**Background**
Contractors who clean sumps, culverts and ponds lose days draining them first, or send divers in. They need a tracked, remote-controlled dredging crawler that clears the silt under water, and a station on the bank that powers it and garages it between jobs. We build such machines to order, one customer at a time, about 40 a year. It is a premium product: a stopped site costs the customer more than good parts do, and he must be able to service it himself.

**Goals**
- Clear a strip 900 mm wide in one pass, and lift 40 kg of silt.
- Reach with the cutting edge from 50 mm below the tracks to 250 mm above them.
- Pass stones up to 35 mm.
- Deliver 60 m³/h of thin slurry through 50 m of 3 inch hose, to 5 m above the water.
- Work 40 m from the station and under 20 m of fresh, silty water.
- Travel at 12 m/min, climb 20° with a full load, and press on the ground with no more than 20 kPa.
- Run through an eight-hour shift.
- Be driven from the bank, with a view of the work.

**Constraints**
- Crawler: at most 700 kg; it must pass an opening 1,100 mm wide and 950 mm high in every working position.
- Station: at most 1,800 mm wide, 2,250 mm long and 2,050 mm high, and 1,400 kg dry. It shelters the crawler and stows its connecting lines.
- Site supply: 380 V three-phase, 63 A; main drive 30 kW.
- Site connections: DN80 cam-and-groove coupling for the slurry, and 4 bar flushing water.
- Both units are set down by crane.
- Any stop button must halt all motion. Tracks and raised tools must hold when power fails.

# The design

**What the water and the hose ask for**

I start with the slurry. 60 m³/h in a 76 mm hose runs at 3.7 m/s. With a friction factor of 0.02, 50 m of hose costs about 9 m of head. Add 5 m of lift, and 2 m because slurry 10% heavier than water stands in a 20 m column: 16 m in all. A pump on the bank, with 40 m of the hose before it, would have to suck 14 m of that, and the atmosphere gives 10. So the pump rides on the crawler, next to the scoop.

The drives could be electric or hydraulic. A standard 15 kW electric motor weighs about 100 kg, a seventh of the crawler's limit, and would bring 380 V into the water. A 32 cm³ piston motor gives 58 N·m at 2,200 rpm, which is 13.4 kW, from under 7 kg. I choose oil, with one 30 kW motor on the bank. The price is loss: I estimate 15 bar each way in the tether and 10 bar in the valves, so 120 of 160 bar reach the motors.

The flow adds up. The pump takes 32 cm³ × 2,200 = 70 L/min, the auger 200 × 35 = 7, and the tracks 2 × 315 × 17 = 11. That is 88 L/min before leakage. I supply 90, and accept that the slurry pump slows a little when everything runs at full speed. At 160 bar this is 24 kW of oil power, or 28 kW at the shaft with 85% efficiency.

**Bringing 900 mm of silt to one mouth**

An open suction slot across the whole scoop would draw at about 0.15 m/s, too slowly to carry gravel. A transverse auger with opposite hands gathers the silt to three 40 mm slots in the middle, where the water runs at about 1 m/s. Its flights are 200 mm across at 160 mm pitch on a 70 mm tube. Both sides together sweep 16 m³/h at 30 rpm.

A chain drives the auger, because a motor in line with it would widen the crawler by its own 191 mm. Chain and case add 74 mm on one side. At stall the 12-tooth wheel pulls 400 N·m / 49 mm = 8.2 kN, against a 60 kN chain. The motor's plate slides on four studs, and a jack screw outside the case takes up wear, so nothing sealed is opened.

Whatever passes the screen must pass the pump. The impeller is half open, with three vanes 45 mm high. It leaves 42 mm between inlet edge and hub, and 43 mm to the casing. Tip speed is 23 m/s, which should give about 30 m against a shut hose. The casing is sand-cast ductile iron around one core: 40 a year pay for a pattern, and a welded spiral would put seams in the path of the grit. The impeller is cast 42CrMo4, hardened after machining. It runs 1.5 mm over a screwed-in plate of 450 HB wear steel. A double mechanical seal in oil keeps grit from the bearings.

**Tracks, lift and the moving hose**

Two rubber tracks, 180 mm wide and 1,008 mm between end wheels, give 0.36 m² of ground. Each sprocket sits on a hollow shaft driven directly by a 315 cm³ orbital motor. A gearbox would allow a smaller motor but add another sealed unit in the mud. At 320 N·m and 126 mm radius the pair pulls 5.1 kN. A 640 kg crawler on 20° needs 2.1 kN, plus about 0.9 kN of rolling drag. Peak torque in reverse puts 2 × 600 / 0.126 = 9.5 kN on an idler. Its recoil spring is therefore caged at 42 mm × 231 N/mm = 9.7 kN, and is meant to move only on a blow. But 2% is less than a spring's tolerance, and 160 bar at a stalled motor would give 800 N·m: the drives need a pressure limit, or the spring more preload (step 1). Even if the drive shaft took the same 9.5 kN, its outer taper bearing would see about 17 kN, against a static rating of over 80 kN.

Scoop, suction duct and pump swing together on two arms, so the duct stays rigid. The head needs about 1 kN·m: I estimate 110 kg at 0.52 m, 40 kg of silt near the lip at 0.65 m, and 55 kg of pump at 0.27 m. Two 40/25 cylinders pull 18.4 kN at 120 bar. Their lever is shortest with the head right up, 174 mm, which still leaves 3.2 kN·m. A lock valve holds the oil.

The discharge hose has to follow this swing. It lies in a bight over the left shoulder, which slopes to give it room. I estimate a bend of about 220 mm radius with the head right up, so the hose must be a corrugated one rated for 190 mm or less.

**A garage with its machinery upstairs**

Power unit and crawler one behind the other would need over 3 m of length. I put reel, oil tank and motor on a loft over the parking bay, and accept the higher centre of gravity. The bay is 1,290 mm between posts for a crawler 1,000 mm wide. It is 853 mm high from the sill to the tether rollers' cheeks, for 776 mm at the slurry outlet. The crawler is 1,803 mm long, with 1,965 mm to the rear bar.

The tether is 58 mm thick and holds three hoses, a cable and a wire rope that takes the pull. Sixteen turns in each of two layers on a 400 mm drum hold 52 m. A level wind lays them at 58 mm a turn; at 9.4 rpm that is 9 mm/s, and the unit does 25. Keeping 500 N in the tether takes 144 N·m at the outer layer, and the gear motor gives 400.

**Forty a year**

Nearly every plate is laser-cut, and folded where it must be, since no press tool pays at this number. The chassis is painted S355 and the wet body and head are 304. Station posts and rails are sawn 50 × 50 × 3 tube, with 1.9 mm panels screwed to rivet nuts. Welded forks vary by about a millimetre, so rollers, idlers and tether rollers are fitted with shims. The crawler's shafts and bearing housings are turned. Motors, valves, bearings, seals and chain are bought in standard sizes, which the customer can replace; the cylinders are ordered to length.

The valves and their driver board sit on a manifold, under an O-ring sealed 304 hood. At 20 m its 6.35 mm top sees 0.42 × 0.2 × 244² / 6.35² = 124 MPa. Wheel and shaft seals are drawn as DIN 3760 AS, good for about 0.5 bar, against 2 bar outside (step 4). The aluminium manifold among all this stainless gets a magnesium anode.

The chassis is welded first, then takes rollers, idlers, drives and tracks. The body is bolted on with its valves, then the head is pinned in front, and hoses and lid come last. The lid has 28 screws, which makes it slow to open. Grease points and chain adjustment lie outside it.

**Against the brief**

- Cut 900 mm: met, over the scoop's cheeks.
- Lifting 40 kg: met, 3.2 kN·m at the worst angle against 1.
- Edge reach: met, 68 mm below to 325 mm above, for 50 and 250.
- Stones of 35 mm: met by the gaps, 40 mm at the narrowest.
- 60 m³/h: to be tested. It needs 2.9 kW of water power, and the shaft has 13.4.
- 40 m reach: not shown. A taut, straight tether would do it, with the station up to 2.7 m above the water. Of 52 m of tether, three turns or about 4 m stay on the reel and the drop to the ground takes more, so about 46 m are free. Under 20 m of water that reaches √(46² − 20²) = 41 m out, where 50 m of tether would reach only 39. As √(46² − 40²) = 22.7 m, a bank higher than 2.7 m would cost reach at full depth, so the height of the buyer's has to be checked. Sag and bends over the edge take more: they have to be worked out for his site, and tether and drum lengthened to suit.
- 20 m depth: missed by the seals as drawn (step 4); the rest is to be tested under pressure.
- Speed: met, 13.5 m/min for 12. Slope: the pull is there; grip on silt is to be tested.
- Ground pressure: met as a mean, 15 to 17 kPa. With the head off the ground, full or empty, the front of the tracks presses harder than 20 kPa: missed there (step 3).
- Opening: met without the hose, 1,000 mm wide from the chain case to the far bearing housing, and about 860 mm high with the head right up. I estimate that the hose's bight then stands out up to 60 mm farther. That makes 1,060 of 1,100 mm, so the bight has to be measured on a mock-up, and guided closer in if it is wider.
- Masses: I estimate 550 to 600 kg and 1,050 to 1,200 kg; to be weighed.
- Station: met, about 1,612 × 2,015 × 1,823 mm with screws and lifting eyes, of 1,800 × 2,250 × 2,050. It stows the tether; the slurry and flushing hoses are the site's and stay outside.
- Supply: not shown. I estimate 61 of 63 A while running; the makers' currents have to be added up, and the oil pressure lowered if they come to more; the start, through a soft starter, is to be tested.
- Eight-hour shift: to be tested. I expect up to 12 kW of heat, and the cooler takes 15.
- Driving from the bank: met, with a radio transmitter whose screen shows either of two cameras. How much they see in stirred-up silt is to be tested.
- Site connections: met, with a DN80 adaptor behind and a flushing line to the scoop.
- Crane: met for the station, where two of the four M20 eyes carry 1.7 t at 45°, against 1.4 t. The crawler has three sling holes; their lugs and welds are still to be worked out.
- Stop: two buttons and the transmitter's bar must each cut motor, reel, level wind and valves; the circuit is still to be designed and tested. Hold: met for the head, by its lock valve. The tracks' counterbalance valves aren't in the model yet, and wouldn't be enough alone. Orbital motors leak inside, so on a slope the crawler would still creep: missed (step 1).

Some weaknesses I accept. The bay has no floor, so crawler and station are lifted separately. The tracks have no encoders, so the driver steers by camera. The steel impeller is a wearing part. One I don't accept: there is no guard under the reel, which could catch a hand from the bay, or from outside through the panels' slit and vents.

The model that follows still lacks these changes. All four hold up its release.

1. Give each track its counterbalance valves and a spring-applied brake that oil releases, its torque still to be worked out. The drives have to be shortened for it: of the 90 mm between the motors, 58 must stay free to draw out a motor's shaft. Limit the drives' oil pressure too, or preload the recoil springs more, so that a stalled motor can't move them.
2. Close off the reel from the bay with a fixed mesh guard, its openings and distance worked out to ISO 13857; it may cost some headroom. The tether's gap between its rollers still lets an arm through, so reaching in there must stop the reel and its level wind. Three more ways in have to be closed by the same rules: over the control cabinet, where its cables rise, through the slit in the side panel, and through the front vents, which are 52 mm high and only about 60 mm from the reel's flanges.
3. Ask the buyer whether 20 kPa must also hold at the front with the head raised. If so, the crawler's balance has to be worked out anew along with its tracks, since the opening leaves little room for wider ones and the scoop little for longer ones.
4. Change the lip seals of wheels, drives and auger for a type rated above 2 bar, and their seats if it is wider.

design.py (build123d, millimetres) builds the pieces and their assembly, and ends with product, the parts list, where each made piece names the folder of its shop programs. Part 1 of 6:

FILE: design.py
"""Tracked hydraulic dredging crawler, 900 mm cut, with its garage power station.

The crawler faces -y and its right side is -x. Of each pair of copies, the right one comes first.
"""

import math
from functools import cache

from build123d import *


# ---------------------------------------------------------------- stock and standards
T1, T2, T3, T4, T5, T6, T8, T10, T13, T19, T25 = 1.52, 1.9, 3.04, 3.42, 4.76, 6.35, 7.94, 9.53, 12.7, 19.05, 25.4  # sheet and plate
BEND_R = 4  # inside radius of folds in 3 mm sheet
PLATE_BEND_R, THICK_BEND_R = 8, 12  # and in 5 and 6 mm plate
PIPE_SKIN = 2  # wall of the small tubes
LEAD_IN = 0.5  # chamfer on every turned corner
PITCH = {3: 0.5, 4: 0.7, 5: 0.8, 6: 1, 8: 1.25, 10: 1.5, 12: 1.75, 16: 2, 20: 2.5, 24: 3}  # ISO 261 coarse threads
CLEAR = {3: 3.2, 5: 5.5, 6: 6.6, 8: 9, 10: 11, 12: 13.5, 16: 17.5, 20: 22, 24: 26}  # ISO 273 clearance holes
G14, G12, G34 = 13.2, 21, 26.4  # ISO 228 ports
PORT = {G14: (1.337, 19, 13), G12: (1.814, 27, 20), G34: (1.814, 32, 28)}  # pitch, across flats, hose outside
PORT_DEPTH = 12
GLAND_D, GLAND_PITCH, GLAND_L = 16, 1.5, 22  # M16 entries of the valve hood
ENTRY_D, ENTRY_FLATS, ENTRY_NUT_H = 25, 30, 5  # M25 entries of the body's walls: hole and nut pass over a lead's plug
LEAD_D, LEAD_PLUG_D, GLAND_BORE = 9, 18, 20  # a lead that lies outside the body, its moulded plug, and the gland that this goes through
SAE_PILOT, SAE_BOLTS, SAE_EAR = 82.55, 106.4, 16  # SAE J744 A two-bolt motor face
KEYS = {22: (6, 6, 13.8), 25: (8, 7, 15.8), 28: (8, 7, 17.3), 32: (10, 8, 19.3), 35: (10, 8, 20.8), 50: (14, 9, 28.8), 55: (16, 10, 31.8)}  # DIN 6885: width, height, hub's keyway floor from the axis
NUT_PITCH = 1.5  # of the DIN 981 shaft nuts
PRESS, FLOAT = 0.02, 0.8  # interference of a bearing's ring; play to each side of a floating bearing
LABYRINTH = 0.5  # the greased running gap in front of a seal
CIRCLIP_T, CIRCLIP_GROOVE, CIRCLIP_SLOT = 2.5, 83.5, 2.65  # DIN 472, for a bore of 80
CORD, CORD_GROOVE_W, CORD_GROOVE_H = 3, 4, 2.4  # O-ring cord, squeezed 20%
FACE_CORD, FACE_GROOVE_W, FACE_GROOVE_H = 2, 2.7, 1.6  # O-ring in a counterbore round a pilot, squeezed 20%
RIVET_NUT_D, RIVET_NUT_HEAD, CLINCH_D = 9, 0.6, 8.7  # M6 threads in 3 mm walls
WEDGE_WASHER = (10.7, 16.6, 2)  # DIN 25201 M10
PLAIN_WASHER = (13, 24, 2.5)  # ISO 7089 M12
PLUG_D, PLUG_PITCH, PLUG_L = 10, 1, 8  # DIN 906 taper plug M10 x 1
SHACKLE_HOLE = 22  # takes the pin of a 2 t shackle
SIDES = (-1, 1)

# ---------------------------------------------------------------- tracks; u runs outward from a track's middle
TRACK_X, TRACK_W, TRACK_PITCH, TRACK_LINKS = 370, 180, 72, 39  # rubber track 180 x 72 x 39
TRACK_IN, TRACK_OUT, TRACK_TIP = 115, 136, 150  # radii on the end wheels: inside, carcass, lugs
TRACK_SLOT, TRACK_SLOT_W = 40, 26  # sprocket holes
HORN_H, HORN_OUT = 20, 27  # guide horns
SPROCKET_TEETH, SPROCKET_TIP = 11, 134
SPROCKET_Y, WHEEL_Z = 535, TRACK_TIP
WHEELBASE = (TRACK_LINKS - SPROCKET_TEETH) * TRACK_PITCH / 2
IDLER_Y = SPROCKET_Y - WHEELBASE
ROLLER_D, ROLLER_YS = 90, (215, 10, -195)
ROLLER_Z = WHEEL_Z - TRACK_IN + ROLLER_D / 2
FRAME_U = 58  # half the room between a track frame's cheeks
FRAME_FRONT, FRAME_REAR, FRAME_LOW, FRAME_TOP = -535, 325, 62, 218
NOSE_CUT = 34  # the front corners keep clear of the track while the idler gives way
FRAME_ROOF_FRONT = -310
MOTOR_SEAT_R = 100  # inner cheek round the drive
SKIRT_REAR, SKIRT_LOW, SKIRT_TOP, SKIRT_FLANGE = 332, 60, 235, 34
SKIRT_SEAM, SKIRT_STRIP, SKIRT_LOBE, SKIRT_HOLE = 118, 20, 38, (8, (-107, 159))
WINDOW_AT, WINDOW = (-32, 181), (96, 54)  # a tommy bar reaches the tension nuts here
AXLE_D, AXLE_BOLT, AXLE_COLLAR, COLLAR_L = 20, 10, 25, 10
COLLAR_FLANGE_T, SEAL_GAP = 2, 0.5  # the collar's flange shields the seal, behind a packing of grease
AXLE_SHIM, IDLER_SHIM, YOKE_PLAY = (10.5, 30, 1.5), (20, 28, 0.8), 0.2  # at each end of a roller and of an idler: the welded forks vary by 1 either way
AXLE_CORD, AXLE_GROOVE_W, AXLE_GROOVE_H = 1.5, 2, 1.2  # squeezed 20%
WHEEL_BEARING, WHEEL_SEAL = (20, 47, 14), (25, 47, 7)  # 6204 and its lip seal
ROLLER_SEAT, IDLER_SEAT = 32, 25.5  # u of the bearing shoulders
SEAT_DEPTH = 23.5  # bearing, seal and the collar's flange
IDLER_HUB_D = 64
YOKE_REACH, YOKE_H = 130, 50
TENSION_ROD, TENSION_ROD_L, TENSION_TILT = 24, 630, 1.5  # it rises over the rollers to the window
CAPSTAN_D, CAPSTAN_HOLES, TOMMY_BAR, TOMMY_DEPTH = 70, 12, 8, 14
SPRING_AT, RECOIL, RUN_BACK = 452, 25, 36  # along the rod from the idler; to the stop; to fit the track
CAGE_ROD, CAGE_ROD_L, CAGE_SPOTS, STOP_TUBE = 10, 355, ((42, -22), (-42, 22)), (42, 3)
SPRING_WIRE, SPRING_D, SPRING_COILS, SPRING_FITTED, SPRING_FREE = 16, 80, 11, 261, 303  # caged at 9.7 kN, over the 9.5 kN of peak torque in reverse
DRIVE_BEARING, DRIVE_SEAL = (50, 80, 20), (60, 80, 8)  # 32010 and its lip seal
DRIVE_FACE, DRIVE_NOSE = -140, -24  # u of the housing's motor face and of its outer end
DRIVE_CUPS = (-95, -55)  # u of the bearing shoulders
DRIVE_SPIGOT, DRIVE_FLANGE_T, DRIVE_PCD = 126, 14, 152
DRIVE_SHAFT_END, TRAVEL_SHAFT, TRAVEL_SHAFT_L, TRAVEL_MOTOR_L = -128, 32, 58, 185
DRIVE_BODY_D, DRIVE_NIPPLE_U, DRIVE_NIPPLE_TURN = 132, -124, 30  # grease goes through both bearings and out under the seal
HUB_D, HUB_U, HUB_FLOOR, HUB_PILOT, HUB_PCD, HUB_CAP_PCD, HUB_CAP_T = 136, 62, 10, 64, 92, 124, 5
CHEEK_IN = -FRAME_U - T13  # u of the inner cheek's inboard face
SKIRT_U = FRAME_U + T6

# ---------------------------------------------------------------- chassis
CROSS_TUBE, CROSS_YS, CROSS_Z = (80, 60, 4), (-200, 280), 165
GIRDER_X, GIRDER_LOW = 262, 112
DECK_Z = 370
GIRDER_TOP = DECK_Z - T13
TIE_W, TIE_YS, TIE_BOLT_XS, TIE_BOLT_Y = 100, (-206, 576), (-170, -60, 60, 170), 30
PIVOT, PIVOT_EAR_R = (-320, 320), 38
PIN_D, FORK_GAP, EYE_W = 25, 27, 25  # one pin and one fork for arms and cylinders
FORK_W = FORK_GAP + 2 * T10
BUSH_D = 35

# ---------------------------------------------------------------- body
BODY_X, BODY_FRONT, BODY_REAR = 420, -368, 640
SHOULDER_Z, SHOULDER_X, RIM_X, RIM_Z = 528, 245, 195, 627
SHOULDER_NOSE = -262  # where the slanted front edge meets the top
FLOOR_Z = DECK_Z + T5
DECK_FRONT, FRONT_WALL_Y, REAR_WALL_Y = -345, -235, 637
BROW_REAR, BROW_FOLD, BROW_TIP = -195, -245, (-290, 600)
REAR_RIM_Y = 590
LID_X, LID_FRONT, LID_REAR = 238, -238, 626
LID_ROW_X, LID_ROWS_Y, LID_SIDE_SCREWS, LID_END_XS = 218, (-212, 608), 10, (-130, -43, 43, 130)
LID_LUG_AT, LID_LUG = (-185, -150), (76, 48)
RAM_X, RAM_TOP, RAM_FOOT, LUG_R = 322, (-455, 478), (-715, 290), 26
SLING_FRONT, SLING_REAR = (-372, 494), (676, 612)  # two holes in front and one behind take a three-leg sling
SADDLE_AT, SADDLE_R, SADDLE_WRAP = (720, 524), 90, 200  # the tether doubles back round it when the crawler is parked; its hoses bend to R80
SADDLE_XS, SADDLE_RIM, TAIL_LUG_LOW = (-155, 75), (20, 30), 470  # the cheeks stand so far behind and over the saddle
WING_BOLT = (360, 413)
RAM_BORE, RAM_ROD, RAM_TUBE, RAM_STROKE, RAM_CLOSED, RAM_NECK = 40, 25, 50, 120, 241, 28
RAM_PORTS = (50, 172)  # from the top pin
RAIL_X, RAIL_Z, RAIL_D, RAIL_ENDS, RAIL_BRACKET_YS = 441, 427, 25, (-310, 490), (-280, 80, 440)
FEED_Z, FEED_D, FEED_ENDS, FEED_CLAMP_YS, FEED_CLAMP_SCREWS = 484, 25, (-110, 610), (-55, 510), 33  # DIN 3015-1 group 3
FEED_X = BODY_X + 18
LAMP_X, LAMP_Z, LAMP_D, LAMP_H = 187, 545, 100, 38
CAMERA_X, CAMERA_HOOD, CAMERA_TOP, CAMERA_SCREW_YS = -250, (120, 150), 702, (690, 750)
FRONT_CAMERA, FRONT_CAMERA_D, FRONT_CAMERA_L = (268, 572), 48, 62  # beside the left lamp
OUTLET_X, OUTLET_Y, OUTLET_Z, OUTLET_PCD = 165, 740, 712, 110
OUTLET_BRACKET_W, OUTLET_SHELF, OUTLET_TOP = 150, 616, 774
OUTLET_GUSSET_LOW, OUTLET_RIB, OUTLET_RIB_TOP = 445, 36, 750  # two gussets take the hose's drag
AUGER_UNION_Z, PUMP_UNION_Z = 450, 402  # the pump's hoses start level with the valve bank's ports, and so bend gently with the head right up
FRONT_UNIONS = [(G12, -140, AUGER_UNION_Z), (G12, -92, AUGER_UNION_Z), (G34, -30, PUMP_UNION_Z), (G14, 18, PUMP_UNION_Z), (G34, 66, PUMP_UNION_Z)]  # auger twice, pump pressure, drain and return
TETHER_Z = 414  # hoses and cable leave side by side under the saddle
REAR_UNIONS = [(G34, -33, TETHER_Z), (G12, 13, TETHER_Z), (G34, 59, TETHER_Z)]  # pressure, drain, return
LOCK_VALVE, LOCK_Z, LOCK_BOLT_X = (180, 50, 76), 548, 50  # hydraulic lock of the lift
LOCK_FEED_XS, LOCK_OUT_X, LOCK_OUT_ZS = (-18, 18), 74, (-19, 19)
SENSOR_GLAND, TETHER_SOCKET, CAMERA_GLAND, ANCHOR = (-190, 415), (-79, TETHER_Z), (-250, 500), (-127, 400)  # (x, z) on the walls
ANCHOR_POST_XS, ANCHOR_POST_TOP = (-168, -108), 26  # behind both the eye and the tail lug

# ---------------------------------------------------------------- valve pack and driver board
BANK, BANK_Y = (300, 380, 54), 240
BANK_TOP = FLOOR_Z + BANK[2]
BANK_BOLTS = [(x, y) for x in (-110, 110) for y in (-140, 150)]
VALVE_YS, VALVE_H, COIL_X, COIL_D, COIL_Z = (-134, -87, -40, 7, 54), 90, 108, 42, 30
BANK_FRONT_PORTS = [(G12, -126), (G12, -86), (G34, -40), (G14, 0), (G34, 40), (G14, 85), (G14, 120)]
BANK_SIDE_PORTS = [(G34, -1, 45), (G12, 1, -45), (G34, 1, 45)]  # port, side and y: pressure, drain and return each reach the rear wall in a loop
ANODE, ANODE_SCREWS, ANODE_STRAP = (200, 40, 40), 120, 4  # magnesium, on the manifold's rear face
TRAVEL_PORT_DEPTHS, BANK_TRAVEL_Y = (110, 155), 90
HOOD_IN, HOOD_H, HOOD_SEAL, HOOD_SCREW_AT = (244, 324), 125, (260, 340), (282, 362)
HOOD_END_SCREW_X = 63  # midway between two oil ports
HOOD_GLAND_XS, HOOD_GLAND_Z, HOOD_FLANGE_T = (-93, -31, 31, 93), 100, 11.5
BOARD, BOARD_Y, BOARD_LIFT = (200, 70, 1.6), 120, 10
BOARD_HOLES = [(x, y) for x in (-95, 95) for y in (-30, 30)] + [(-32, 0), (32, 0)]
COIL_TERMINAL_XS = [16 * k - 72 for k in range(10)]
TERMINAL_Y, FIELD_TERMINAL_XS = 28, (-74, -46, -20, 8, 34, 68)

# ---------------------------------------------------------------- head; its plates are drawn about the auger's axis
AUGER = (-840, 197)
SCOOP_X = 450
SCOOP_IN = SCOOP_X - T6
TROUGH_R, FLOOR_SLOPE, FLOOR_L, LIP_W, LIP_BEVEL, TROUGH_END = 125, 7, 96, 50, 30, 20
LIP_T, RIB_XS, RIB_H = T8, (-270, -90, 90, 270), 25
SHELL_R = TROUGH_R + T5
CHEEK = [(-133, -149), (18, -135, 100), (70, -135, 40), (140, -67, 40), (140, 93, 40), (46, 158, 20), (-54, 158, 8), (-80, 39, 200)]
SCREEN_SLOT, SCREEN_BAR, SCREEN_BAR_H = 40, 12, 35  # three suction slots; a deep bar backs each strip between them
SCREEN_SHAPE = [(-60, 8), (-44, SCREEN_SLOT), (-25, SCREEN_SLOT), (-6, SCREEN_SLOT), (10, 8)]  # (angle, width): a stone rides up and out of their narrow ends
DUCT_X = (3 * SCREEN_SLOT + 2 * SCREEN_BAR) / 2
DUCT_PATH = [(61.6, -119.2), (215, -105), (318, -10)]  # outside of the duct's floor
TOP_BAR, TOP_BAR_Y = (60, 25, 3), 10
JET_AT, JET_D, JET_ENDS, JET_CLAMP_XS, JET_HOLES, JET_PITCH = (-42, 144), 25, (-412, 432), (-283, 385), 8, 100
JET_SCREW_YS, JET_BORE = (-3, 23), 3
ARM_X, ARM_R, ARM_ROOT = GIRDER_X - FORK_GAP / 2, 32, (-30, 40)
PUMP_DECK_REAR = -452
TUBE_D, TUBE_WALL, TUBE_X = 70, 4, 392
FLIGHT_D, FLIGHT_T, FLIGHT_PITCH, FLIGHT_START, FLIGHT_FRONT, FLIGHT_HALVES = 200, T5, 160, 12, 80, 4
STUB_D, STUB_END, CROSS_BOLT_X, KEY_ANGLE = 35, 330, 358, 45
STUB_SHOULDER, STUB_FLOAT = 419, 4  # the idle stub slides so far each way on its cross bolt, to suit the welded scoop's width
AUGER_BEARING, AUGER_SEAL, AUGER_SEAT = (40, 80, 23), (40, 62, 7), 441  # spherical roller 22208
DIRT_SEAL, SEAL_BACKS = (40, 68, 7), (428, 438.5)  # grease goes in between the two seals, and out under the dirt seal's lip and through the labyrinth
FLANGE_D, FLANGE_T, FLANGE_PCD, FLANGE_BOLTS, FLANGE_SPIGOT = 132, 19, 113, 8, 94
HOUSING_NOSE, NOSE_D, HOUSING_END = 413, 80, 476
PURGE_ANGLE = 157.5  # the nipples face the scoop's mouth
CHAIN_PITCH, CHAIN_LINKS, CHAIN_ROLLER, CHAIN_TEETH = 25.4, 32, 15.88, (14, 12)  # ISO 606 16B-1
CHAIN_INSIDE, CHAIN_PLATES, CHAIN_PIN = 17.02, (21, 7.3), (8.28, 36.1)
CASE_SPAN, CHAIN_LEAN = 246, 14.5
CHAIN_SPAN, CHAIN_TAKE_UP = 241.2, (-1, 8)  # the motor's plate slides on four studs, until the chain has worn 2%
PLATE_STUDS, PLATE_STUD_L, PLATE_SLOT, PLATE_EDGE = [(up, rear) for up in (-72, 76) for rear in (2, 38)], 40, 12.5, 18  # from the motor's axis; their nuts lie outside box and case
SHAFT_SLOT, PLATE_RING = 42, 70  # the cheek's slot for the motor's shaft, and the O-ring that slides round it
JACK_OFFSET, JACK_TIP, JACK_LUG_AT, JACK_L = 80, -4, 8, 50  # the jack screw, behind the motor's axis and along the chain
JACK_LUG, JACK_STOP_L = 24, 32
CHAIN_HUB_X, CHAIN_WHEEL_L, MOTOR_WHEEL_L, CHAIN_HUB_D, CHAIN_TOOTH_W = 470, 35, 53, 69, 16.2
CHAIN_X = CHAIN_HUB_X + CHAIN_WHEEL_L - CHAIN_TOOTH_W / 2
CASE_R, CASE_FLANGE_R, CASE_SCREW_R, CASE_X = 76, 92, 84, 524
GASKET_GAP = 1.25  # its sheet, squeezed 18%
CASE_RIM_X = SCOOP_X + GASKET_GAP + T5
AUGER_MOTOR_L, AUGER_SHAFT, AUGER_SHAFT_L, AUGER_PORT_DEPTHS = 191, 32, 66, (119, 163)
MOTOR_BOX, MOTOR_BOX_WALL, MOTOR_BOX_SCREWS, MOTOR_BOX_HOLE = 110, 3, 64, 34
MOTOR_GUARD, MOTOR_GUARD_DEPTH = (92, 106), 134
SENSOR_AT, SENSOR_SCREWS = (-200, -490), 48  # inclinometer

# ---------------------------------------------------------------- pump; heights are from the floor
PUMP_Y, PUMP_FOOT, VOLUTE_MID, VOLUTE_TOP = -590, 310, 359, 410
VOLUTE_R, VOLUTE_GROWTH, VOLUTE_HALF, VOLUTE_WALL, VOLUTE_BOSS = 152, 6, 44, 9, 126  # what the screen lets in passes between impeller and wall, all round
RISER_AT, TOWER_R, TOWER_BORE, RED_TOP, SPIGOT_TOP, SPIGOT_D = (148, -122), 55, 88, 515, 545, 100
VOLUTE_ROUNDS, TOWER_BLEND = (26, 14), 36  # lower and upper edge; the bend into the outlet
DRAFT, GATE_W, GATE_H = 1, 24, 12
GATE_X = -VOLUTE_R - VOLUTE_GROWTH - 2
INLET_D, WEAR_Z, WEAR_D, VOLUTE_MOUTH, FOOT_R = 124, 318, 204, 206, 110  # the eye passes what the screen lets in
MOUTH_LOW, COVER_THREAD, RING_LEAD = 387, 12, 1.5  # the thick rim round the mouth; the O-rings' lead-in
PUMP_BOLTS, PUMP_BOSS_R, PUMP_BOSS_CAP, PUMP_BOLT_THREAD = [(129, 94), (-131, 94), (-145, -91), (203, -95)], 15, 5, 20  # the casing stands on four bosses
LINER_SCREWS, LINER_ACCESS = [(x, y) for x in (-88, 88) for y in (-20, 20)], 20
IMPELLER_D, VANES, VANE_H, VANE_T, SHROUD_T, IMPELLER_HUB, IMPELLER_BORE = 200, 3, 45, 10, 10, 54, 28
VANE_Z, HUB_ZS = 329, (352, 392)
COVER_D, COVER_ZS, COVER_PCD, COVER_BOLTS = 256, (396, 420), 230, 6
PEDESTAL_D, PEDESTAL_TOP, PEDESTAL_PCD = 122, 507, 103
PUMP_RADIAL, PUMP_THRUST, PUMP_SEAL = (40, 80, 18), (40, 80, 30.2), (35, 62, 49)  # 6208, 3208, double mechanical seal
PUMP_RADIAL_TOP, PUMP_THRUST_TOP, PUMP_SHAFT_TOP = 467, 501, 510.5  # shaft and nut end under the motor's pilot
PUMP_RADIAL_Z, PUMP_THRUST_Z = PUMP_RADIAL_TOP - PUMP_RADIAL[2], PUMP_THRUST_TOP - PUMP_THRUST[2]
SEAL_FLANGE_D, SEAL_FLANGE_T, SEAL_WAIST = 84, 6, 56
OIL_ROOM, OIL_PLUG_Z, OIL_PLUG_THREAD = (88, 428, 437), 432.5, 12  # barrier oil round the seal, with a plug to fill and one to vent
PUMP_FLANGE_D, POST_R, POST_D, POST_WALL, POST_ANGLE = 228, 92, 22, 6, 150
PUMP_MOTOR_Z, NECK_D, MOTOR_SEAT_D = PEDESTAL_TOP + 12, 90, 130  # the pedestal's neck centres flange and motor
PUMP_PILOT, PUMP_MOTOR_SHAFT, PUMP_MOTOR_SHAFT_L, PUMP_MOTOR_H = 80, 22, 44, 116  # ISO 3019-2 80B4 face
SLEEVE_D, SLEEVE_WALL, PORT_BLOCK, CAP_SCREW_Y = 129, 2, (92, 40, 30), 31
RATING_PLATE, RATING_PLATE_AT, FLANGE_ROUND = (60, 108), (235, 4), 5  # its arc and height, their middle and foot; the motor flange's rim
PUMP_PORTS = [(G34, -27), (G34, 27)]
COUPLING_D, COUPLING_TOP, COUPLING_SCREW_Z, COUPLING_SEAL_Z, SPIGOT_DIMPLE = 114, 585, 525, 536, 6.4
COUPLING_BEAD_D, COUPLING_BEAD_W = 118, 4
SPIGOT_RELIEF = 0.5  # over the spigot's end: the coupling seats on the volute's shoulder alone
PIPE_D, PIPE_WALL, PIPE_SOCKET = 104, 2, 10  # DN100 tube, DIN 11850
ELBOW_Z, ELBOW_R, ELBOW_LEG = 703, 62, 132
HOSE_D, HOSE_TAIL_D, TAIL_L, FERRULE_L = 90, 76, 160, 50  # 3 inch discharge hose
BARB_D, BARB_W, BARB_ZS = 73, 5, (13, 26, 39)  # grooves that the crimped hose keys into, from the tip

# ---------------------------------------------------------------- station; its places are from its near front corner
STATION_AT = (-418, 1162)
STATION_W, STATION_L, STATION_H, BAY_H = 1600, 2000, 1750, 1020
FRAME_TUBE, FRAME_WALL, POST_L = 50, 3, 1725
LOFT_Z = BAY_H + FRAME_TUBE
POST_SCREW_ZS, RAIL_SCREW_YS, CROSS_SCREW_XS, SEAM_SCREW = (40, 390, 740, 1090, 1440, 1690), (350, 680, 1320, 1650), (395, 665, 935, 1205), 12
MID_SCREW_ZS = (390, 740, 1440)
INNER_POST_X, REAR_BAR_Z, REAR_BAR_D, LOW_PANEL_H = 1365, 270, 20, 830
SLIT_AT, SLIT = (830, 1230), (130, 440)
VENT, VENT_PITCH, VENT_COUNT, VENT_Z = (116, 52), (223, 151), (7, 5), 1388
PLACARD_AT, PLACARD = (1312, 1427), (500, 578)
HEADER_XS, HEADER_ZS, RAIL_END_SCREW = (1185, 1560), (1000, 1054), 65  # the cover plate over the cabinet's side of the bay
EYE_BOLT = 20  # DIN 580
CABINET_AT, CABINET, CABINET_BOLTS, ACCESS_D = (1450, 350, 570), (200, 500, 500), (400, 420), 16
GRILLE_AT, GRILLE_SLOT, GRILLE_PITCH, GRILLE_COUNT = (300, 1350), (130, 20), (140, 28), (3, 16)  # the cooler blows out here
HATCH_AT, HATCH, HATCH_LAP = (800, 260), (700, 260), 24  # over filter, filler and clean-out cover, and over the reel
ROOF_RIB, ROOF_RIB_XS, ROOF_RIB_GAP = (30, 30, 2), (430, 1170), 5  # under each roof panel, beside its hatch; they come off with it, to let the reel out
ROOF_SEAL = (12, 0.75)  # tape under the roof's seam, squeezed 20%
REEL_Y, REEL_XS, REEL_D, DRUM_D = 430, (395, 1325), 740, 400
TETHER_D, TETHER_TURNS, TETHER_LAYERS = 58, 16, 2  # 52 m, laid turn by turn by the level wind
COIL_OUT = DRUM_D + 2 * TETHER_LAYERS * TETHER_D
REEL_SHAFT, REEL_SHAFT_XS, DRUM_DISC_X = 50, (70, 1530), 1000  # a long and a keyed length meet in the drum's inner disc
UNION_X, BLOCK_XS, GEARBOX_X = 214, (92, 1380), 1470  # union and gearbox ride on the shaft
TORQUE_ARM, TORQUE_BUSH, TORQUE_PAD = 200, 30, 60
STAND_TALL, STAND_PLATE, BLOCK_H, BLOCK_BOLTS = 220, (70, 220), 57.2, 159  # UCP210
REEL_Z = LOFT_Z + STAND_TALL + T19 + BLOCK_H
FAIRLEAD_YS, FAIRLEAD_Z, FAIRLEAD_D = (700, 900), 1008, 133  # the tether drops between two rollers, and turns round one to the pond or the other to the parked crawler
FAIRLEAD_L, FAIRLEAD_AXLE, FAIRLEAD_SHIM, FAIRLEAD_HORN = 970, 25, (13, 24, 3), 105  # shims take up the welded frame's scatter
FAIRLEAD_X = BLOCK_XS[1] - FRAME_TUBE / 2 - T6 - FAIRLEAD_SHIM[2] - FAIRLEAD_L
WIND_Y, WIND_SECTION, WIND_STROKE, WIND_END_L, WIND_MOTOR_L = 890, (60, 80), 880, 30, 130  # the level wind's linear unit
WIND_FOOT, WIND_SCREWS, CARRIAGE, FORK_SCREWS = (110, 10), 84, (140, 15, 76), (40, 44)
WIND_AT, GUIDE_D, GUIDE_L, GUIDE_GAP, GUIDE_DROP = 580, 40, 100, TETHER_D + 4, 21
LOFT_YS, BEARER_YS = (975, 1995), (1000, 1500)
LOFT_TOP = LOFT_Z + T6
POWER_AT, POWER_H, POWER_FEET, POWER_FOOT_HOLE = (720, 1235), 200, ((133, 438), 159), 18.5  # IEC 200L B35
BUFFER_D, BUFFER_H, BUFFER_STUD = 100, 60, 45
POWER_SHAFT, POWER_SHAFT_L, BELL_L, OIL_COUPLING_D, OIL_HUB_L = 55, 110, 204, 95, 50
OIL_SHAFT, OIL_SHAFT_L, OIL_PILOT, OIL_PCD, OIL_FLANGE_T = 32, 68, 125, 160, 20  # ISO 3019-2 125B4
TANK_AT, TANK, TANK_FOOT, TANK_BOLT = (650, 1740), (1100, 400, 480), 100, (574, 140)
FILTER_X, FILLER_X, FILTER_D, FILTER_BOLTS, FILLER_D, SUCTION_AT, SUCTION_D = 400, 220, 100, 140, 50, (-300, 254), 48
DRAIN_XS, DRAIN_Z, DRAIN_D, DRAIN_RISE = (-480, -410), 420, 34, 16  # from the tether and from the oil pump's case
SUCTION_L, SUMP_AT, SUMP_ACCESS, SIGHT_AT, SWITCH_AT = 100, (-200, 0), 64, (-73, 435), (500, 130)  # shut-off valve, drain plug, sight glass and level switch
CLEAN_X, CLEAN_D, CLEAN_PCD, CLEAN_SCREWS, BAFFLE_X, BAFFLE_H = -50, 200, 232, 8, 130, 330
EARTH_AT = (1440, 1060)
COOLER_AT, COOLER, COOLER_BOLTS = (1440, 1700), (440, 110, 520), (300, 160)
RADIO_AT, RADIO_TURN = (88, 170), -12


# ================================================================ sketches and features that many pieces share
BASE = (Align.CENTER, Align.CENTER, Align.MIN)
HANG = (Align.CENTER, Align.CENTER, Align.MAX)
X, Y, Z = Vector(1, 0, 0), Vector(0, 1, 0), Vector(0, 0, 1)


def polar(r, angle):
    return (r * math.cos(math.radians(angle)), r * math.sin(math.radians(angle)))


def circle_of(pcd, count, start=0):
    return [polar(pcd / 2, start + 360 * k / count) for k in range(count)]


def corners_of(w, h):
    return [(x * w / 2, y * h / 2) for x in SIDES for y in SIDES]


def on_head(point):
    """A point (y, z) of the product, measured from the auger's axis."""
    return (point[0] - AUGER[0], point[1] - AUGER[1])


def facing(point, way, up=None):
    """A place at point with its z along way and its x along up."""
    way = Vector(way)
    return Plane(point, x_dir=up or (X if abs(way.Z) > 0.9 else Z), z_dir=way).location


def outline(*corners):
    """A polygon; a third number rounds that corner."""
    with BuildSketch() as face:
        Polygon(*[c[:2] for c in corners], align=None)
        for corner in corners:
            if len(corner) == 3:
                fillet(face.vertices().sort_by_distance((*corner[:2], 0))[0], corner[2])
    return face.sketch


def lug(centre, r, *root):
    """A plate from the root's corners out to a nose of radius r; the root runs anticlockwise."""
    touch = []
    for (x, y), way in ((root[-1], 1), (root[0], -1)):
        dx, dy = x - centre[0], y - centre[1]
        a = math.degrees(math.atan2(dy, dx) + way * math.acos(r / math.hypot(dx, dy)))
        touch.append((centre[0] + polar(r, a)[0], centre[1] + polar(r, a)[1]))
    with BuildSketch() as face:
        Polygon(*root, *touch, align=None)
        with Locations(centre):
            Circle(r)
    return face.sketch


def folded(path, t, r):
    """The section of a folded sheet that lies on the left of path, with inside radius r."""
    points = [Vector(*p) for p in path]
    ways = [(b - a).normalized() for a, b in zip(points, points[1:])]
    near, far = [], []
    for p, a, b in zip(points, [ways[0], *ways], [*ways, ways[-1]]):
        q = p + Z.cross(a + b) * (t / (1 + a.dot(b)))
        turn = a.cross(b).Z
        near.append((p.X, p.Y, r + t * (turn > 0))[: 2 + (abs(turn) > 1e-6)])
        far.append((q.X, q.Y, r + t * (turn < 0))[: 2 + (abs(turn) > 1e-6)])
    return outline(*near, *far[::-1])


def contour(start, steps, way):
    """Corners (r, z) along steps of (diameter, end), with a lead-in on each one that stands out; way is -1 in a bore."""
    points, z = [], start
    for k, (d, end) in enumerate(steps):
        before = way * (d - steps[k - 1][0]) if k else math.inf
        after = way * (d - steps[k + 1][0]) if k + 1 < len(steps) else math.inf
        points += [(d / 2 - way * LEAD_IN, z), (d / 2, z + LEAD_IN)] if before > 2 * LEAD_IN else [(d / 2, z)]
        points += [(d / 2, end - LEAD_IN), (d / 2 - way * LEAD_IN, end)] if after > 2 * LEAD_IN else [(d / 2, end)]
        z = end
    return points


def section(start, outside, inside=None):
    """Half the section of a turned piece, from its steps of (diameter, end) outside and inside."""
    bore = contour(start, inside, -1) if inside else [(0, start), (0, outside[-1][1])]
    with BuildSketch(Plane.XZ) as half:
        Polygon(*contour(start, outside, 1), *bore[::-1], align=None)
    return half.sketch


def ring(inner, outer, z0, z1):
    """Half the section of a plain ring or groove."""
    with BuildSketch(Plane.XZ) as half:
        with Locations((inner / 2, z0)):
            Rectangle((outer - inner) / 2, z1 - z0, align=Align.MIN)
    return half.sketch


def holes(d, spots):
    with Locations(*spots):
        Circle(d / 2, mode=Mode.SUBTRACT)


def drill(d, depth, places):
    """Holes that go in against each place's z."""
    with Locations(*places):
        Cylinder(d / 2, depth, align=HANG, mode=Mode.SUBTRACT)


def blind(d, depth, places):
    """Blind holes, with the drill's point."""
    drill(d, depth, places)
    with Locations(*places), Locations((0, 0, -depth)):
        Cone(0, d / 2, d / 2 / math.tan(math.radians(59)), align=HANG, mode=Mode.SUBTRACT)


def tap(d, depth, places, drilled=None):
    """Blind threads, with the tap drill three pitches deeper."""
    drill(d, depth, places)
    blind(round(d - PITCH[d] + 0.01, 1), drilled or depth + 3 * PITCH[d], places)


def on_face(z, spots, way=1):
    return [facing((x, y, z), way * Z) for x, y in spots]


def keyway(d, z0, z1):
    """A hub's keyway, toward +x."""
    with Locations((KEYS[d][2] / 2, 0, z0)):
        Box(KEYS[d][2], KEYS[d][0], z1 - z0, align=BASE, mode=Mode.SUBTRACT)


def key_floor(d):
    return KEYS[d][2] - 0.3 - KEYS[d][1]


def key_seat(d, z, length):
    """The outline of a key on a shaft along z, on the floor of its seat toward +x."""
    with BuildSketch(Plane.YZ.offset(key_floor(d))) as seat:
        with Locations((0, z)):
            SlotOverall(length, KEYS[d][0], rotation=90)
    return seat.sketch


def box_tube(w, h, wall):
    with BuildSketch() as face:
        RectangleRounded(w, h, 2 * wall)
        RectangleRounded(w - 2 * wall, h - 2 * wall, wall, mode=Mode.SUBTRACT)
    return face.sketch


def round_tube(d, wall):
    with BuildSketch() as face:
        Circle(d / 2)
        Circle(d / 2 - wall, mode=Mode.SUBTRACT)
    return face.sketch


def hexagon(flats, z0, z1):
    with BuildPart() as prism:
        with BuildSketch(Plane.XY.offset(z0)):
            RegularPolygon(flats / 2, 6, major_radius=False)
        extrude(amount=z1 - z0)
    return prism.part


# ================================================================ standard parts
FLATS = {5: 8, 6: 10, 8: 13, 10: 16, 12: 18, 16: 24, 20: 30}


@cache
def make_hex_bolt(d, length):  # ISO 4017
    with BuildPart() as bolt:
        add(hexagon(FLATS[d], 0, {6: 4, 8: 5.3, 10: 6.4, 12: 7.5, 16: 10}[d]))
        Cylinder(d / 2, length, align=HANG)
    return bolt.part


@cache
def make_cap_screw(d, length):  # ISO 4762
    head, key = {3: (5.5, 2.5), 5: (8.5, 4), 6: (10, 5), 8: (13, 6), 10: (16, 8), 12: (18, 10)}[d]
    with BuildPart() as screw:
        Cylinder(head / 2, d, align=BASE)
        Cylinder(d / 2, length, align=HANG)
        add(hexagon(key, 0.45 * d, d), mode=Mode.SUBTRACT)
    return screw.part


@cache
def make_button_screw(length):  # ISO 7380 M6
    with BuildPart() as screw:
        with BuildSketch(Plane.XZ):
            with BuildLine():
                Polyline((2.1, 3.3), (0, 3.3), (0, -length), (3, -length), (3, 0), (5.25, 0), (5.25, 0.5))
                RadiusArc((5.25, 0.5), (2.1, 3.3), -5.6)
            make_face()
        revolve(axis=Axis.Z)
        add(hexagon(4, 1.2, 3.3), mode=Mode.SUBTRACT)
    return screw.part


@cache
def make_set_screw(d, length):  # ISO 4026
    with BuildPart() as screw:
        Cylinder(d / 2, length, align=HANG)
        add(hexagon(d / 2, -d / 3, 0), mode=Mode.SUBTRACT)
    return screw.part


NUT_H = {8: 6.8, 10: 8.4, 12: 10.8, 16: 14.8, 20: 18}


@cache
def make_nut(d, flats=None, height=None):  # ISO 4032, or a thin lock nut
    with BuildPart() as nut:
        add(hexagon(flats or FLATS[d], 0, height or NUT_H[d]))
        Hole(d / 2)
    return nut.part


@cache
def make_lock_nut(d):  # ISO 7040, with its nylon collar
    with BuildPart() as nut:
        add(hexagon(FLATS[d], 0, NUT_H[d]))
        with Locations((0, 0, NUT_H[d])):
            Cone(0.47 * FLATS[d], 0.4 * FLATS[d], 0.3 * d, align=BASE)
        Hole(d / 2)
    return nut.part


@cache
def make_washer(bore, outside, thick):
    with BuildPart() as washer:
        revolve(ring(bore, outside, 0, thick), Axis.Z)
    return washer.part


def make_shaft_nut(d, outside, thick):  # DIN 981 KM
    with BuildPart() as nut:
        revolve(section(0, [(outside, thick)], [(d, thick)]), Axis.Z)
        with PolarLocations(outside / 2, 4):
            Box(5, 6, thick, align=BASE, mode=Mode.SUBTRACT)
    return nut.part


def race(bore, outside):
    return bore + 0.32 * (outside - bore)


def make_inner_ring(bore, outside, width):
    with BuildPart() as inner:
        revolve(ring(bore, race(bore, outside), 0, width), Axis.Z)
    return inner.part


def make_outer_ring(bore, outside, width):
    with BuildPart() as outer:
        revolve(ring(race(bore, outside) + 0.1, outside, 0, width), Axis.Z)
        for z in (0, width - 0.3):  # the shields lie a little deep
            revolve(ring(bore, outside - 0.25 * (outside - bore), z, z + 0.3), Axis.Z, mode=Mode.SUBTRACT)
    return outer.part


def make_taper_cup(bore, outside, width):
    with BuildPart() as cup:
        with BuildSketch(Plane.XZ):
            Polygon((outside / 2 - 6, 0), (outside / 2, 0), (outside / 2, width - 4.5), (outside / 2 - 2, width - 4.5), align=None)
        revolve(axis=Axis.Z)
    return cup.part


def make_taper_cone(bore, outside, width):
    with BuildPart() as cone:
        with BuildSketch(Plane.XZ):
            Polygon((bore / 2, 0), (bore / 2 + 4, 0), (outside / 2 - 5.8, 1), (outside / 2 - 2.05, width - 4.5), (bore / 2 + 7, width), (bore / 2, width), align=None)
        revolve(axis=Axis.Z)
    return cone.part


@cache
def make_lip_seal(shaft, outside, width):  # DIN 3760 AS; its back is at z = 0, and its lip faces the water
    r, wall = shaft / 2, outside / 2 - 2.5
    with BuildPart() as seal:
        with BuildSketch(Plane.XZ):
            Polygon((r, 0), (outside / 2, 0), (outside / 2, width), (wall, width), (wall, 2), (r + 2.5, 2), (r + 2.5, width - 0.5), (r + 1.5, width - 0.5), (r, width - 2), (r + 1.2, 1.5), (r, 0.6), align=None)
        revolve(axis=Axis.Z)
    return seal.part


def make_circlip():  # DIN 472, as it sits in its groove
    r = CIRCLIP_GROOVE / 2
    with BuildPart() as clip:
        with BuildSketch():
            Circle(r)
            with Locations((0, -1.4)):
                Circle(r - 5.6, mode=Mode.SUBTRACT)
            with Locations((0, 5 - r)):  # lugs
                Rectangle(24, 8)
            Circle(r, mode=Mode.INTERSECT)
            Rectangle(10, r, align=(Align.CENTER, Align.MAX), mode=Mode.SUBTRACT)
            holes(3, [(s * 8, 6 - r) for s in SIDES])
        extrude(amount=CIRCLIP_T)
    return clip.part


def make_o_ring(mean, cord=CORD):
    with BuildPart() as seal:
        Torus(mean / 2, cord / 2)
    return seal.part


def make_end_cap(d, width):  # closes a bore; its face is at z = 0
    with BuildPart() as cap:
        Cylinder(d / 2, width, align=HANG)
        drill(d - 6, width - 3, [facing((0, 0, -width), -Z)])
    return cap.part


def make_rivet_nut():  # M6, reduced head; without the bulge that forms behind the wall
    with BuildPart() as nut:
        Cylinder(9.9 / 2, RIVET_NUT_HEAD, align=BASE)
        Cylinder(RIVET_NUT_D / 2, 13.9, align=HANG)
        Hole(3)
        drill(7.2, 8, [Pos(0, 0, RIVET_NUT_HEAD)])
    return nut.part


def make_clinch_nut():  # M6
    with BuildPart() as nut:
        Cylinder(5.5, 4, align=BASE)
        Cylinder(CLINCH_D / 2, 0.9, align=HANG)
        Hole(3)
    return nut.part


def make_grease_nipple():  # DIN 71412 A, M6
    with BuildPart() as nipple:
        Cylinder(3, 5.5, align=HANG)
        add(hexagon(7, 0, 3))
        with BuildSketch(Plane.XZ):
            Polygon((0, 3), (2.9, 3), (2.4, 6.5), (3.25, 8), (2, 10.5), (0, 10.5), align=None)
        revolve(axis=Axis.Z)
    return nipple.part


def make_key(d, length):  # DIN 6885 A, placed by the axis of its shaft
    with BuildPart() as key:
        extrude(key_seat(d, 0, length), KEYS[d][1])
    return key.part


def make_eye_bolt(d, collar, outer, inner, length):  # DIN 580
    with BuildPart() as eye:
        Cylinder(d / 2, length, align=HANG)
        Cone(collar / 2, 0.36 * collar, 0.35 * collar, align=BASE)
        with Locations(facing((0, 0, outer / 2 + 0.5), Y)):
            Torus((outer + inner) / 4, (outer - inner) / 4)
    return eye.part


def hose_end(port):
    """Swivel nut and crimped ferrule of a hose, from z = 0."""
    flats, hose = PORT[port][1:]
    with BuildPart() as end:
        Cylinder(hose / 2 + 2, end_length(port), align=BASE)
        add(hexagon(flats, 2, 2 + 0.55 * flats))
    return end.part


def end_length(port):
    return round(1.5 * PORT[port][1])


def elbow_height(port):
    return round(0.6 * PORT[port][1]) + 10


@cache
def make_straight_fitting(port):
    with BuildPart() as fitting:
        Cylinder(port / 2, PORT_DEPTH, align=HANG)
        add(hexagon(PORT[port][1], 0, 8))
        with Locations((0, 0, 8)):
            add(hose_end(port))
        Hole(0.3 * port)
    return fitting.part


@cache
def make_elbow_fitting(port):  # its hose leaves along +x
    flats, rise = PORT[port][1], elbow_height(port)
    with BuildPart() as fitting:
        Cylinder(port / 2, PORT_DEPTH, align=HANG)
        add(hexagon(flats, 0, 8))
        with Locations((0, 0, 8)):
            Box(port + 2, port - 1, rise - 8 + port / 2, align=BASE)
        with Locations(facing((port / 2, 0, rise), X)):
            add(hose_end(port))
        drill(0.6 * port, rise + PORT_DEPTH, [Pos(0, 0, rise)])
        drill(0.5 * port, port / 2 + end_length(port), [facing((port / 2 + end_length(port), 0, rise), X)])
    return fitting.part


BANJO_D, BANJO_H = 32, 38


def make_banjo():  # G1/2, with its sealing rings; its hose leaves along +x
    with BuildPart() as banjo:
        Cylinder(BANJO_D / 2, BANJO_H, align=BASE)
        with Locations(facing((G12 / 2, 0, elbow_height(G12)), X)):
            Cylinder(PORT[G12][2] / 2 + 1.5, end_length(G12), align=BASE)
        Hole(G12 / 2 + 0.1)
        drill(0.5 * G12, end_length(G12) + 4, [facing((G12 / 2 + end_length(G12), 0, elbow_height(G12)), X)])
    return banjo.part


def make_banjo_bolt():
    with BuildPart() as bolt:
        Cylinder(G12 / 2, BANJO_H + PORT_DEPTH, align=HANG)
        add(hexagon(PORT[G12][1], 0, 10))
        drill(0.6 * G12, BANJO_H + PORT_DEPTH - 6, [facing((0, 0, -BANJO_H - PORT_DEPTH), -Z)])
        drill(0.5 * G12, G12, [facing((G12 / 2, 0, elbow_height(G12) - BANJO_H), X)])
    return bolt.part


def make_taper_plug():  # DIN 906
    with BuildPart() as plug:
        Cylinder(PLUG_D / 2, PLUG_L, align=HANG)
        add(hexagon(5, -4, 0), mode=Mode.SUBTRACT)
    return plug.part


UNION_SHANK = 40


@cache
def make_bulkhead_union(port):
    with BuildPart() as union:
        Cylinder(port / 2, UNION_SHANK, align=HANG)
        add(hexagon(PORT[port][1], 0, 8))
        with Locations((0, 0, 8)):
            add(hose_end(port))
        Hole(0.3 * port)
    return union.part


@cache
def make_hose_elbow(port):  # its nut screws onto a union that ends at z = 0; its hose leaves along +x
    flats, rise = PORT[port][1], elbow_height(port)
    with BuildPart() as elbow:
        add(hexagon(flats, -PORT_DEPTH, 8))
        Cylinder(port / 2, rise + port / 2, align=BASE)
        with Locations(facing((0, 0, rise), X)):
            Cylinder(port / 2 - 1, port / 2, align=BASE)
            with Locations((0, 0, port / 2 - 1)):
                Cylinder(PORT[port][2] / 2 + 2, end_length(port) + 1, align=BASE)
        drill(port, PORT_DEPTH, [Pos()])
        drill(0.6 * port, rise + 0.3 * port, [Pos(0, 0, rise + 0.3 * port)])
        drill(0.5 * port, port / 2 + end_length(port), [facing((port / 2 + end_length(port), 0, rise), X)])
    return elbow.part


def gland_body(d, flats):
    with BuildPart() as body:
        Cylinder(d / 2, 12, align=HANG)
        Cylinder(flats / 2 - 1.5, GLAND_L, align=BASE)
        add(hexagon(flats, 0, 4))
        add(hexagon(flats, 9, GLAND_L - 4))
    return body.part


def make_vent_plug():
    return gland_body(GLAND_D, 20)


def make_gland():
    with BuildPart() as gland:
        add(gland_body(ENTRY_D, ENTRY_FLATS))
        Hole(GLAND_BORE / 2)
    return gland.part


def make_gland_insert():  # slit, so that it goes round the lead once the plug is through
    with BuildPart() as insert:
        revolve(ring(LEAD_D, GLAND_BORE, GLAND_L - 12, GLAND_L), Axis.Z)
        Box(GLAND_BORE, 0.2, GLAND_L, align=(Align.MIN, Align.CENTER, Align.MIN), mode=Mode.SUBTRACT)
    return insert.part


CONNECTOR_L, SOCKET_L = 70, 48


def make_tether_connector():  # with its plug mated, under the locking sleeve
    with BuildPart() as connector:
        revolve(section(-12, [(ENTRY_D, 0), (20, 12), (28, 50), (14, CONNECTOR_L)]), Axis.Z)
        add(hexagon(ENTRY_FLATS, 0, 8))
    return connector.part


def make_hood_socket():  # with its plug mated
    with BuildPart() as socket:
        revolve(section(-12, [(GLAND_D, 0), (LEAD_PLUG_D, 34), (12, SOCKET_L)]), Axis.Z)
        add(hexagon(20, 0, 6))
    return socket.part


def shaft_room(d, way=1):
    """The bore and collar seat of a unit whose shaft leaves its face at z = 0 toward way."""
    with BuildPart() as room:
        for size, ends in ((d + 0.1, (-60, 10)), (d + 14, (-40.1, -19.9))):
            revolve(ring(0, size, *sorted(way * z for z in ends)), Axis.Z)
    return room.part


def orbital_ports(depths):
    return [facing((50, 0, -depth), X) for depth in depths]

def make_orbital_motor(length, shaft, ears, port_depths, rear_screws=()):
    """Face at z = 0, body below it, ports toward +x."""
    with BuildPart() as motor:
        with BuildSketch():
            Circle(46)
            SlotCenterToCenter(SAE_BOLTS, 25, rotation=ears)
            holes(CLEAR[12], circle_of(SAE_BOLTS, 2, ears))
        extrude(amount=-SAE_EAR)
        Cylinder(SAE_PILOT / 2, 6, align=BASE)
        Cylinder(39, 80, align=HANG)
        with BuildSketch(Plane.XY.offset(-length)):
            RectangleRounded(88, 88, 12)
        extrude(amount=length - 80)
        with Locations((44, 0, -sum(port_depths) / 2)):
            Box(12, 40, port_depths[1] - port_depths[0] + 36)
        drill(G12, PORT_DEPTH + 2, orbital_ports(port_depths))
        add(shaft_room(shaft), mode=Mode.SUBTRACT)
        if rear_screws:
            drill(8, 16, on_face(-length, rear_screws, -1))
    return motor.part


def make_motor_shaft(d, length, key):
    with BuildPart() as shaft:
        revolve(section(-58, [(d, -40), (d + 12, -20), (d, length)]), Axis.Z)
        extrude(key_seat(d, length - 3 - key / 2, key), KEYS[d][1])
    return shaft.part


# ================================================================ track units
def link_place(s):
    """The track's place s mm along its cord from the top of the sprocket; +y points out of the loop."""
    arc = SPROCKET_TEETH * TRACK_PITCH / 2
    half, s = divmod(s, arc + WHEELBASE)
    turn, run = min(s / arc, 1) * 180, max(s - arc, 0)
    return Location((run - WHEELBASE if half % 2 else -run, 0, 0), (0, 0, -turn - 180 * half))


def make_track():
    def loop(r):
        with BuildSketch() as band:
            with Locations((-WHEELBASE / 2, 0)):
                SlotCenterToCenter(WHEELBASE, 2 * r)
        return band.sketch

    def tread(way):
        with BuildPart() as block:
            with BuildSketch(Plane.XZ.offset(8 - TRACK_OUT)):
                Polygon((-30, 15 * way), (6, 15 * way), (28, 60 * way), (28, way * (TRACK_W / 2 + 5)), (-14, way * (TRACK_W / 2 + 5)), (-14, 60 * way), align=None)
            extrude(amount=-24, taper=8)
        return block.part

    with BuildPart() as horn:
        with BuildSketch(Plane.XZ.offset(-TRACK_IN - 2)):
            Rectangle(28, HORN_OUT - TRACK_SLOT_W / 2)
        with BuildSketch(Plane.XZ.offset(HORN_H - TRACK_IN)):
            Rectangle(14, 10)
        loft()
    slots = [link_place(k * TRACK_PITCH) for k in range(TRACK_LINKS)]
    bars = [link_place((k + 0.5) * TRACK_PITCH) for k in range(TRACK_LINKS)]
    with BuildPart() as track:
        extrude(loop(TRACK_OUT), TRACK_W / 2, both=True)
        for places, way in ((slots, 1), (bars, -1)):
            with Locations(*places):
                add(tread(way))
        extrude(loop(TRACK_TIP), TRACK_W / 2, both=True, mode=Mode.INTERSECT)
        extrude(loop(TRACK_IN), TRACK_W / 2, both=True, mode=Mode.SUBTRACT)
        with Locations(*slots), Locations((0, TRACK_OUT - 10, 0)):
            Box(TRACK_SLOT, 40, TRACK_SLOT_W, mode=Mode.SUBTRACT)
        with Locations(*bars), Locations(*[(0, 0, s * (HORN_OUT + TRACK_SLOT_W / 2) / 2) for s in SIDES]):
            add(horn.part)
    return track.part


def frame_cheek():
    """What both cheeks of a track frame share: roller bolts and the idler's slot."""
    with BuildSketch() as face:
        add(outline((FRAME_FRONT, FRAME_LOW + NOSE_CUT, 10), (FRAME_FRONT + NOSE_CUT, FRAME_LOW, 20), (FRAME_REAR, FRAME_LOW), (FRAME_REAR, FRAME_TOP), (FRAME_FRONT, FRAME_TOP, 30)))
        holes(CLEAR[AXLE_BOLT], [(y, ROLLER_Z) for y in ROLLER_YS])
        with Locations((IDLER_Y + RUN_BACK - 90, WHEEL_Z)):
            SlotCenterToCenter(180, AXLE_D + 0.6, mode=Mode.SUBTRACT)
    return face.sketch


def make_outer_cheek():
    with BuildPart() as cheek:
        with BuildSketch():
            add(frame_cheek())
            with Locations(WINDOW_AT):
                RectangleRounded(*WINDOW, 4, mode=Mode.SUBTRACT)
        extrude(amount=T6)
    return cheek.part


def make_inner_cheek():
    with BuildPart() as cheek:
        with BuildSketch():
            add(frame_cheek())
            add(lug((SPROCKET_Y, WHEEL_Z), MOTOR_SEAT_R, (FRAME_REAR, FRAME_TOP), (FRAME_REAR, FRAME_LOW)))
            holes(DRIVE_SPIGOT + 0.4, [(SPROCKET_Y, WHEEL_Z)])
            with Locations((SPROCKET_Y, WHEEL_Z)):
                holes(10, circle_of(DRIVE_PCD, 6, 90))
        extrude(amount=T13)
    return cheek.part


def make_frame_roof():
    with BuildPart() as roof:
        with BuildSketch():
            RectangleRounded(2 * FRAME_U + 6, FRAME_REAR - FRAME_ROOF_FRONT, 3)
        extrude(amount=T6)
    return roof.part


def make_spring_wall():
    with BuildPart() as wall:
        with BuildSketch():
            Rectangle(2 * FRAME_U, SPRING_D + 10)
            holes(CLEAR[TENSION_ROD], [(0, 0)])
            holes(CLEAR[CAGE_ROD], CAGE_SPOTS)
        extrude(amount=T13)
    return wall.part


SKIRT_PATH = [(SKIRT_FLANGE, SKIRT_TOP), (0, SKIRT_TOP), (0, SKIRT_LOW)]


def make_right_side_plate():
    with BuildPart() as plate:
        with BuildSketch(Plane.XZ.offset(-SKIRT_SEAM)):
            add(folded(SKIRT_PATH, T3, BEND_R))
        extrude(amount=SKIRT_SEAM - FRAME_FRONT)
        with BuildSketch(Plane.YZ):
            with Locations((ROLLER_YS[-1], ROLLER_Z)):
                Circle(SKIRT_LOBE)
        extrude(amount=T3)
        with BuildSketch(Plane.YZ):
            with Locations(WINDOW_AT):
                RectangleRounded(*WINDOW, 2)
            with Locations(*[(y, ROLLER_Z) for y in ROLLER_YS[1:]]):
                Circle(CLEAR[AXLE_BOLT] / 2)
            with Locations(SKIRT_HOLE[1]):
                Circle(SKIRT_HOLE[0] / 2)
            with Locations((FRAME_FRONT, SKIRT_LOW)):
                Polygon((0, 0), (NOSE_CUT, 0), (0, NOSE_CUT), align=None)
            with Locations((FRAME_FRONT, SKIRT_TOP)):
                Polygon((0, 0), (0, -NOSE_CUT), (NOSE_CUT - 10, -10), (NOSE_CUT - 10, 0), align=None)
        extrude(amount=SKIRT_FLANGE, mode=Mode.SUBTRACT)
    return plate.part


def make_left_side_plate():
    with BuildPart() as plate:
        add(mirror(make_right_side_plate(), Plane.YZ, mode=Mode.PRIVATE))
    return plate.part


def make_tail_plate():  # about the rear roller's bolt
    with BuildPart() as plate:
        with BuildSketch(Plane.XZ):
            add(folded(SKIRT_PATH, T3, BEND_R))
        extrude(amount=ROLLER_YS[0] - SKIRT_SEAM, both=True)
        drill(CLEAR[AXLE_BOLT], T3, [facing((0, 0, ROLLER_Z), -X)])
    return plate.part


def make_edge_strip():
    with BuildPart() as strip:
        with BuildSketch():
            with Locations((SKIRT_REAR - SKIRT_STRIP / 2, (SKIRT_LOW + SKIRT_TOP) / 2)):
                RectangleRounded(SKIRT_STRIP, SKIRT_TOP - SKIRT_LOW + 6, 3)
        extrude(amount=T6)
    return strip.part


def wheel_bore(seat):
    return [(WHEEL_BEARING[1] - PRESS, -seat), (30, seat), (WHEEL_BEARING[1] - PRESS, seat + SEAT_DEPTH)]


def axle_steps(seat, inboard, outboard):
    return (inboard, [(AXLE_D + PRESS / 2, -seat), (AXLE_COLLAR, seat), (AXLE_D + PRESS / 2, outboard)])


def axle_groove(seat, end):
    """For the O-ring under a seal's collar."""
    middle = end * (seat + WHEEL_BEARING[2] + COLLAR_L / 2)
    return (AXLE_D - 2 * AXLE_GROOVE_H, middle - AXLE_GROOVE_W / 2, middle + AXLE_GROOVE_W / 2)


ROLLER = (-ROLLER_SEAT - SEAT_DEPTH, [(ROLLER_D, ROLLER_SEAT + SEAT_DEPTH)], wheel_bore(ROLLER_SEAT))
ROLLER_WAIST = (ROLLER_D - 2 * HORN_H - 4, -HORN_OUT - 1, HORN_OUT + 1)
ROLLER_AXLE = axle_steps(ROLLER_SEAT, AXLE_SHIM[2] - FRAME_U, FRAME_U - AXLE_SHIM[2])
IDLER_HUB = (-IDLER_SEAT - SEAT_DEPTH, [(IDLER_HUB_D - 2, -T19 / 2 - 4), (IDLER_HUB_D + 6, -T19 / 2), (IDLER_HUB_D, T19 / 2), (IDLER_HUB_D - 2, IDLER_SEAT + SEAT_DEPTH)], wheel_bore(IDLER_SEAT))
IDLER_AXLE = axle_steps(IDLER_SEAT, CHEEK_IN - 0.4, FRAME_U + 6)  # a washer behind the inner cheek keeps it in its slots
COLLAR = (0, [(AXLE_COLLAR, COLLAR_L - COLLAR_FLANGE_T), (WHEEL_SEAL[1] - 2 * LABYRINTH, COLLAR_L)], [(AXLE_D - PRESS / 2, COLLAR_L)])
AXLE_THREAD = 22


def make_roller():
    with BuildPart() as roller:
        revolve(section(*ROLLER), Axis.Z)
        revolve(ring(ROLLER_WAIST[0], ROLLER_D, *ROLLER_WAIST[1:]), Axis.Z, mode=Mode.SUBTRACT)
    return roller.part


def make_roller_axle():
    with BuildPart() as axle:
        revolve(section(*ROLLER_AXLE), Axis.Z)
        for end in SIDES:
            d, *zs = axle_groove(ROLLER_SEAT, end)
            revolve(ring(d, AXLE_COLLAR, *zs), Axis.Z, mode=Mode.SUBTRACT)
        tap(AXLE_BOLT, AXLE_THREAD, [facing((0, 0, s * ROLLER_AXLE[0]), -s * Z) for s in SIDES])
    return axle.part


def make_seal_collar():
    with BuildPart() as collar:
        revolve(section(*COLLAR), Axis.Z)
    return collar.part


def make_idler_hub():
    with BuildPart() as hub:
        revolve(section(*IDLER_HUB), Axis.Z)
    return hub.part


def make_idler_disc():
    with BuildPart() as disc:
        with BuildSketch():
            Circle(TRACK_IN)
            holes(IDLER_HUB_D + 0.4, [(0, 0)])
            holes(44, circle_of(148, 6))
        extrude(amount=T19)
    return disc.part


def make_idler_axle():
    with BuildPart() as axle:
        revolve(section(*IDLER_AXLE), Axis.Z)
        for end in SIDES:
            d, *zs = axle_groove(IDLER_SEAT, end)
            revolve(ring(d, AXLE_COLLAR, *zs), Axis.Z, mode=Mode.SUBTRACT)
        tap(AXLE_BOLT, AXLE_THREAD, [facing((0, 0, IDLER_AXLE[0]), -Z)])
    return axle.part


YOKE_U = IDLER_SEAT + WHEEL_BEARING[2] + COLLAR_L + IDLER_SHIM[2] + YOKE_PLAY


def make_yoke_arm():
    with BuildPart() as arm:
        with BuildSketch():
            add(outline((-22, -YOKE_H / 2, 6), (YOKE_REACH + T19, -YOKE_H / 2), (YOKE_REACH + T19, YOKE_H / 2), (-22, YOKE_H / 2, 6)))
            with Locations(polar(-20, -TENSION_TILT)):  # the slot lies level, like the cheeks'
                SlotCenterToCenter(40, AXLE_D + 0.5, rotation=-TENSION_TILT, mode=Mode.SUBTRACT)
        extrude(amount=T6)
    return arm.part


def make_yoke_head():
    with BuildPart() as head:
        with BuildSketch():
            Rectangle(2 * YOKE_U, YOKE_H)
            holes(TENSION_ROD + 0.2, [(0, 0)])
        extrude(amount=T19)
    return head.part


def make_threaded_rod(d, length):  # DIN 976
    with BuildPart() as rod:
        Cylinder(d / 2, length, align=HANG)
    return rod.part


def make_tension_nut():  # a capstan nut
    with BuildPart() as nut:
        Cylinder(CAPSTAN_D / 2, T19, align=BASE)
        Hole(TENSION_ROD / 2)
        blind(TOMMY_BAR + 0.2, TOMMY_DEPTH, [facing((*spot, T19 / 2), (*spot, 0)) for spot in circle_of(CAPSTAN_D, CAPSTAN_HOLES)])
    return nut.part
